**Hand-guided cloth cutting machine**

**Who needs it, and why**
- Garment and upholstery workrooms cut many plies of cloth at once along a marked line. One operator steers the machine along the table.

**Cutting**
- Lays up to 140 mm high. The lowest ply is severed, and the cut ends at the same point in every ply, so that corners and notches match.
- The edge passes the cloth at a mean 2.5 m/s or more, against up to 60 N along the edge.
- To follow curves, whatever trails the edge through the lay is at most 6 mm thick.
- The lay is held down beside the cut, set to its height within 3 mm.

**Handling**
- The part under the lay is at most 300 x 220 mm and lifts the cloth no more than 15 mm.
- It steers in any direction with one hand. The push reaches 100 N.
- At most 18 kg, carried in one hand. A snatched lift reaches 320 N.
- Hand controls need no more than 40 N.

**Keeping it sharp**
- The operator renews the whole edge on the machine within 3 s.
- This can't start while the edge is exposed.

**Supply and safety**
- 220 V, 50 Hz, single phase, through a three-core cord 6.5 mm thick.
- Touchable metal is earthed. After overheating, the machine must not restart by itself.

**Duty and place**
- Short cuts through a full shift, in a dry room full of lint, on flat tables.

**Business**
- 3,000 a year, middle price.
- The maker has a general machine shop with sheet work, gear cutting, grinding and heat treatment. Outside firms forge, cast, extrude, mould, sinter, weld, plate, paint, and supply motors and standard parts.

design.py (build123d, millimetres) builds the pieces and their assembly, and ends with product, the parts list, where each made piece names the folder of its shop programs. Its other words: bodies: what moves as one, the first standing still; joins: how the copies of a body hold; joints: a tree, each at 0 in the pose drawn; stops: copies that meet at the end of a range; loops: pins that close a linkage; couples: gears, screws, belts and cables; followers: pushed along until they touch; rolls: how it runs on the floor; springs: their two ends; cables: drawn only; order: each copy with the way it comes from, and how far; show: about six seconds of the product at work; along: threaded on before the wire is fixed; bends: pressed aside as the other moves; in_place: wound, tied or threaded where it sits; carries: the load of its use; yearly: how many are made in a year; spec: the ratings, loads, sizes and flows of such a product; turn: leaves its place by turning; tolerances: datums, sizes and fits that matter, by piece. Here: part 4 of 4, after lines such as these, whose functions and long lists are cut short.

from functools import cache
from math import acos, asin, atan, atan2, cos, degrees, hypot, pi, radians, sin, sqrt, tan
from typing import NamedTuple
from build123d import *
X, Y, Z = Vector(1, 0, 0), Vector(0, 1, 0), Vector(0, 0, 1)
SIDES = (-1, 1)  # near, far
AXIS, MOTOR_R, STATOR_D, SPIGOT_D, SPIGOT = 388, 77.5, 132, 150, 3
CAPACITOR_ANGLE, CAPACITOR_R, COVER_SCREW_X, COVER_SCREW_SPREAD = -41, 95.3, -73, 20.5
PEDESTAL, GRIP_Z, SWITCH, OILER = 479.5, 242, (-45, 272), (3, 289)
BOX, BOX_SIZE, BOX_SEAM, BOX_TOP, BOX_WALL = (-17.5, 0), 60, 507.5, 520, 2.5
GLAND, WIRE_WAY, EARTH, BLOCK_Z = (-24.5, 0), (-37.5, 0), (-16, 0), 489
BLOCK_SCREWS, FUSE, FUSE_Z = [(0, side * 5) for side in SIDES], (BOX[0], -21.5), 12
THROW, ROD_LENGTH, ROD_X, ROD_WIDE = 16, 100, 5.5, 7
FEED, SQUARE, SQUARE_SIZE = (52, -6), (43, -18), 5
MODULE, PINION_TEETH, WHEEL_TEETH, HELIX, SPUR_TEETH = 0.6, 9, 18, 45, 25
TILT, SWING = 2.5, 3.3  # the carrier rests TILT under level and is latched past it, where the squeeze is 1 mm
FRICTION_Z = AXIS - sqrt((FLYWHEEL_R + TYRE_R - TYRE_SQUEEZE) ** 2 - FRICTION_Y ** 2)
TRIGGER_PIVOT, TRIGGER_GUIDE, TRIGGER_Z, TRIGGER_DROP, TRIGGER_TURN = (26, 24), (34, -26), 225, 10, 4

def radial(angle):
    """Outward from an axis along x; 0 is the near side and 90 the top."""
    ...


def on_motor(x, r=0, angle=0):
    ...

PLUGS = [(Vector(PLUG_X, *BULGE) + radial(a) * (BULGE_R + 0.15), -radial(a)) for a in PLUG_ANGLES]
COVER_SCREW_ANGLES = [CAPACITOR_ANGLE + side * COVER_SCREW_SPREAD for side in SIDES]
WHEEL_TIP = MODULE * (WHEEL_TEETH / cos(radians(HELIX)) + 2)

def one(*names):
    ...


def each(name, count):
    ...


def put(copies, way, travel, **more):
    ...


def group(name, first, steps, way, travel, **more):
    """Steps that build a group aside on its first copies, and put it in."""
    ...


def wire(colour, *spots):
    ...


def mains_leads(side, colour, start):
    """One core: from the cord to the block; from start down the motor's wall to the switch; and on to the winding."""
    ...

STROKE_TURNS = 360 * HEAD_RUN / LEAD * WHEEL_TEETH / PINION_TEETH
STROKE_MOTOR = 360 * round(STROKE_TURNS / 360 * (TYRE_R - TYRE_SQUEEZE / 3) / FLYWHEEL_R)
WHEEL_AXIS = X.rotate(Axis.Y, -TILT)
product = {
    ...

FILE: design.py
    # The capacitor's leads and the switched cores go on to the winding's tails, and are laced to it
    "cables": [
        {"d": 6.5, "finish": "#5a4a40 rubber", "through": [["frame", (*GLAND, 640), -Z], ["frame", (*GLAND, BOX_TOP - 9), -Z]]},
        *mains_leads(-1, "brown", (FUSE[0] - 10, FUSE[1], BLOCK_Z + FUSE_Z)), *mains_leads(1, "blue", (-8, 10, BLOCK_Z + 4)),
        wire("brown", ((-8, -10, BLOCK_Z + 4), Z - X), ((FUSE[0] + 8, FUSE[1], BLOCK_Z + FUSE_Z + 2.6), -Y - Z)),
        wire("green", ((*GLAND, BOX_TOP - 9), -Z), ((EARTH[0] - 5, EARTH[1], PEDESTAL + 8), -Z)),
        *(wire("black", (on_motor(-90, CAPACITOR_R + side * 5, CAPACITOR_ANGLE), -X), (on_motor(-113.5 + side * 1.2, MOTOR_R + 3, CAPACITOR_ANGLE + 4), -radial(CAPACITOR_ANGLE + 4)),
               (on_motor(-113.5 + side * 1.2, 58, CAPACITOR_ANGLE + 4), -radial(CAPACITOR_ANGLE + 4))) for side in SIDES),
    ],
    "order": [
        {"put": one("Base plate")},
        put(each("Cushion", 4), -Z, 15),
        *(step for k in range(1, 5) for step in group(f"roller {k}", [f"Roller carrier-{k}"], [put([f"Roller-{k}"], Z, 12), put([f"Roller axle-{k}"], Y, 40)], -Z, 15)),
        put(each("Carrier washer", 8), -Z, 6), put(each("Carrier screw", 8), -Z, 12),
        put(one("Ramp"), X, 10), put(one("Ramp leaf"), -Z, 6), put(each("Ramp screw", 4), -Z, 12),
        *group("standard", one("Standard"), [put(one("Back strip"), X, 30), put(each("Knife slide", 2), X, 30), put(each("Slide pin", 2), Y, 6)], Z, 10),

        put(one("Nest key"), Z, 14), put(each("Nest screw", 4), -Z, 15),

        *group("motor", one("Front housing"), [
            put(each("Frame dowel", 2), X, 12), *(put([c], -way, 8) for c, (at, way) in zip(each("Oil plug", 2), PLUGS)),
            {"put": one("Switch", "Toggle"), "path": [Y * -24, X * -40]}, put(one("Switch nut"), Y, 22),
            put(one("Front bearing inner", "Front bearing outer"), -X, 40), put(one("Bearing circlip"), -X, 28),
            # The shaft is pressed in while a sleeve bears the inner ring from the crank case
            *group("rotor", one("Motor shaft"), [put(one("Rotor"), -X, 125), put(one("Fan"), X, 40), put(one("Rear bearing inner", "Rear bearing outer"), -X, 25)], -X, 75),
            *group("stator", one("Stator shell"), [put(one("Stator"), X, 90), put(one("Warning label"), radial(41), 5), put(one("Rating plate"), radial(5), 5),
                                                   put(one("Capacitor bush"), radial(CAPACITOR_ANGLE + 4), 12), put(one("Air baffle"), X, 15)], -X, 135),
            put(each("Front housing screw", 4), X, 80),
            *group("rear housing", one("Rear housing"), [put(one("Wave washer"), X, 45)], -X, 50), put(each("Rear housing screw", 4), -X, 55)], -X, 45),
        put(each("Standard bolt", 3), X, 40),
        *group("rear cap", one("Rear cap"), [put(one("Knob stem"), X, 45), put(one("Knob spring"), -X, 22), put(one("Knob"), -X, 20)], -X, 12),
        put(each("Cap screw", 3), -X, 40),
        put(one("Flywheel key"), -Z, 4),
        *group("flywheel", one("Flywheel"), [put(one("Crank pin"), X, 12)], X, 35),
        put(one("Flywheel washer"), X, 20), put(one("Flywheel screw"), X, 30),
        # The far gib is screwed fast first. The crosshead swings into its vee about the crank pin, and the near gib shuts it in
        put(["Gib-2"], X, 26), put(each("Gib screw", 4)[2:], X, 26),
        *group("crosshead", one("Crosshead"), [
            *group("rod", one("Connecting rod"), [put(one("Rod bush"), X, 8), put(one("Rod bearing inner", "Rod bearing outer"), X, 8)], Z, 20),
            put(one("Wrist pin"), X, 18), put(one("Blade washer"), -Y, 8), put(one("Blade screw"), -Y, 12)],
            X, 25, turn={"at": on_motor(ROD_X, THROW, 90), "axis": X, "angle": -1.8}),
        put(one("Crank clip"), -Y, 10), {"put": ["Gib-1"], "path": [Y * -3, X * 26]}, put(each("Gib screw", 2), X, 26), put(each("Gib adjuster", 2), -Y, 12),
        put(each("Adjuster washer", 2), -Y, 8), put(each("Adjuster nut", 2), -Y, 8),
        *group("oiler", one("Oiler"), [put(one("Oiler screw"), Y, 42)], Y, 22), put(one("Blade"), -Z, 245),
        *group("sharpener", one("Sharpener frame"), [
            put(["Feed bush-2"], -Z, 65), put(["Feed bush-1"], -Z, 8), put(one("Guard tube"), Z, 45), put(one("Tube cap"), Z, 18), put(one("Cover pin"), -Y, 5),
            put(each("Bracket dowel", 2), X, 10),
            *group("bracket", one("Gear bracket"), [
                *group("carrier", one("Wheel carrier"), [
                    put(one("Pinion shaft"), WHEEL_AXIS, 65), put(one("Pinion clip"), Y, 8),
                    # The tyre is moulded on its hub
                    *group("wheel", one("Wheel hub"), [put(one("Tyre"), -WHEEL_AXIS, 10)], -WHEEL_AXIS, 16), put(one("Hub screw"), -Y, 6)], Z, 30),
                put(one("Carrier pin"), -Y, 21), put(one("Crossed wheel"), Z, 35, lead=pi * (WHEEL_TIP - 2 * MODULE), at=(*SQUARE, FRICTION_Z)),
                put(one("Wheel circlip"), -Z, 4)], -X, 45),
            put(each("Bracket screw", 2), X, 12),
            put(one("Lever spring"), X, 6), put(one("Start lever"), WHEEL_AXIS, 25), put(each("Lever screw", 2), WHEEL_AXIS, 12),
            {"group": "plate", "steps": [{"put": one("Frame plate")}, put(one("Stop bar"), Z, 22), put(one("Bar spring"), -Z, 16), put(one("Bar clip"), -X, 6)]},
            {"put": ["@plate"], "path": [X * 6, Z * -25]}, put(each("Plate screw", 3), -Z, 14),
            *group("trigger", one("Trigger"), [put(each("Trigger bush", 2), Z, 5), put(one("Spring post"), Z, 5), put(one("Trigger sleeve"), -X, 66)], -Z, 12),
            put(each("Trigger washer", 2), -Z, 3), put(each("Trigger screw", 2), -Z, 14),
            *group("leg", one("Presser leg"), [put(one("Leg pin"), -Y, 8)], -Z, 150),
            put(one("Pawl"), Y, 16), put(each("Pawl screw", 2), -Z, 6),
            *group("head", one("Head"), [
                put(each("Head bush", 4), Z, 18), put(each("Head dowel", 2), Z, 12), put(one("Grease washer"), -Y, 2), put(one("Grease plug"), -Y, 6),
                put(one("Near spindle"), -Z, 40), put(one("Far spindle"), -Z, 40), put(["Spur gear-3"], Z, 18), put(["Spur gear-4"], Z, 18),
                *group("head cover", one("Head cover"), [put(each("Head bush", 8)[4:], Z, 10), put(one("Square shaft"), Z, 26), put(one("Feed screw"), Z, 26),
                                                         put(["Spur gear-1"], -Z, 18), put(["Spur gear-2"], -Z, 18)], Z, 26),
                put(each("Head screw", 3), Z, 18), put(each("Pulley tyre", 2), -Z, 20),
                put(one("Near shoe"), -Z, 30), put(one("Far shoe"), -Z, 30), put(each("Shoe pin", 2), -Z, 12),
                put(one("Near idler stud", "Far idler stud"), -Z, 10), put(each("Idler", 2), -Z, 14), put(each("Idler clip", 2), -X, 8),
                put(each("Idler spring", 2), -X, 8), put(each("Idler slide", 2), Z, 8), put(each("Slide screw", 2), Z, 8)], -Z, 300),
            put(one("Follower"), -X, 35), put(one("Keeper washer"), -X, 12), put(one("Keeper screw"), -X, 18)], X, 165),
        put(each("Frame screw", 3), X, 50),
        {"put": one("Head guide"), "path": [Z * 2, X * -11, Y * 60]}, put(each("Guide screw", 2), Z, 8.2),
        put(one("Shoe spring"), -Z, 12), {"put": each("Belt", 2), "in_place": "wound"},  # endless belts, slipped on with the idlers pushed forward
        {"put": one("Presser foot"), "path": [X * 26, Y * -45]}, put(each("Foot screw", 2), X, 6.5), put(one("Lift handle"), X, 5), put(each("Lift screw", 2), X, 8),
        put(one("Front cover"), X, 40), put([*each("Cover screw", 2), *one("Cover top screw")], X, 18),
        put(one("Spring anchor"), -X, 30), put(each("Anchor screw", 2), -Z, 7), put(one("Trigger spring"), -Y, 10),
        *group("capacitor", one("Capacitor cover"), [put(one(name), -radial(CAPACITOR_ANGLE), 45) for name in ("Capacitor tape", "Capacitor")], radial(CAPACITOR_ANGLE), 15),
        *(put([c], radial(a), 12) for name in ("Capacitor washer", "Capacitor screw") for c, a in zip(each(name, 2), COVER_SCREW_ANGLES)),
        # The grip is moulded round its stud, and screwed in by it
        put(one("Rear plate"), -X, 5), put(each("Rear plate washer", 2), -X, 3), put(each("Rear plate screw", 2), -X, 12),
        *group("grip", one("Grip"), [put(one("Grip stud"), X, 132)], -X, 22),
        put(one("Carrying handle"), Z, 8), put(each("Handle screw", 4), Z, 18),
        put(one("Lead bush"), Z, 20), put(one("Terminal box"), Z, 10), put(each("Box screw", 2), Z, 38), put(one("Earth lug"), Z, 30), put(one("Earth washer"), Z, 30), put(one("Earth screw"), Z, 38),
        put(one("Terminal block", "Fuse holder"), Z, 20), put(each("Block screw", 3), Z, 28), put(one("Fuse"), Z, 12),
        *group("lid", one("Terminal lid"), [put(one("Cable gland"), Z, 10), put(one("Gland nut"), -Z, 12)], Z, 10),
        put(each("Lid screw", 4), Z, 25),
    ],
    "show": [
        {"move": {"trigger": TRIGGER_TURN}, "seconds": 0.2},
        {"move": {"foot": 75}, "seconds": 0.6},
        {"move": {"trigger": 0, "switch": 30}, "seconds": 0.2},
        {"move": {"motor": 1440, "roll": 120}, "seconds": 2, "steady": True},
        {"move": {"trigger": TRIGGER_TURN}, "seconds": 0.2},
        {"move": {"foot": 0}, "seconds": 0.4},
        {"move": {"trigger": 0, "start lever": SWING}, "seconds": 0.2},
        {"move": {"motor": 1440 + STROKE_MOTOR, "friction wheel": STROKE_TURNS}, "seconds": 2.4, "steady": True},
    ],
    # The hand's full push, and the lay. The machine is meant to roll under the push, and only the cloth at the blade holds it back
    "carries": [{"on": one("Grip"), "newtons": 100, "way": X}, {"on": one("Base plate"), "newtons": 100}],
    "tolerances": {"together": [["Head", "Head cover"]]},
    "spec": {"volts": 220, "watts": 500, "grams": 15800, "rpm": 3000, "hot": {"Stator-1": 70, "Front housing-1": 55, "Oiler-1": 35},
             "loads": [{"on": "Grip-1", "newtons": 100, "way": X}, {"on": "Carrying handle-1", "newtons": 320, "way": Z}],
             "work": [{"drive": "motor", "by": "motor", "out": "blade", "travel": 2 * THROW, "newtons": 60, "rated": 1600}]},
}
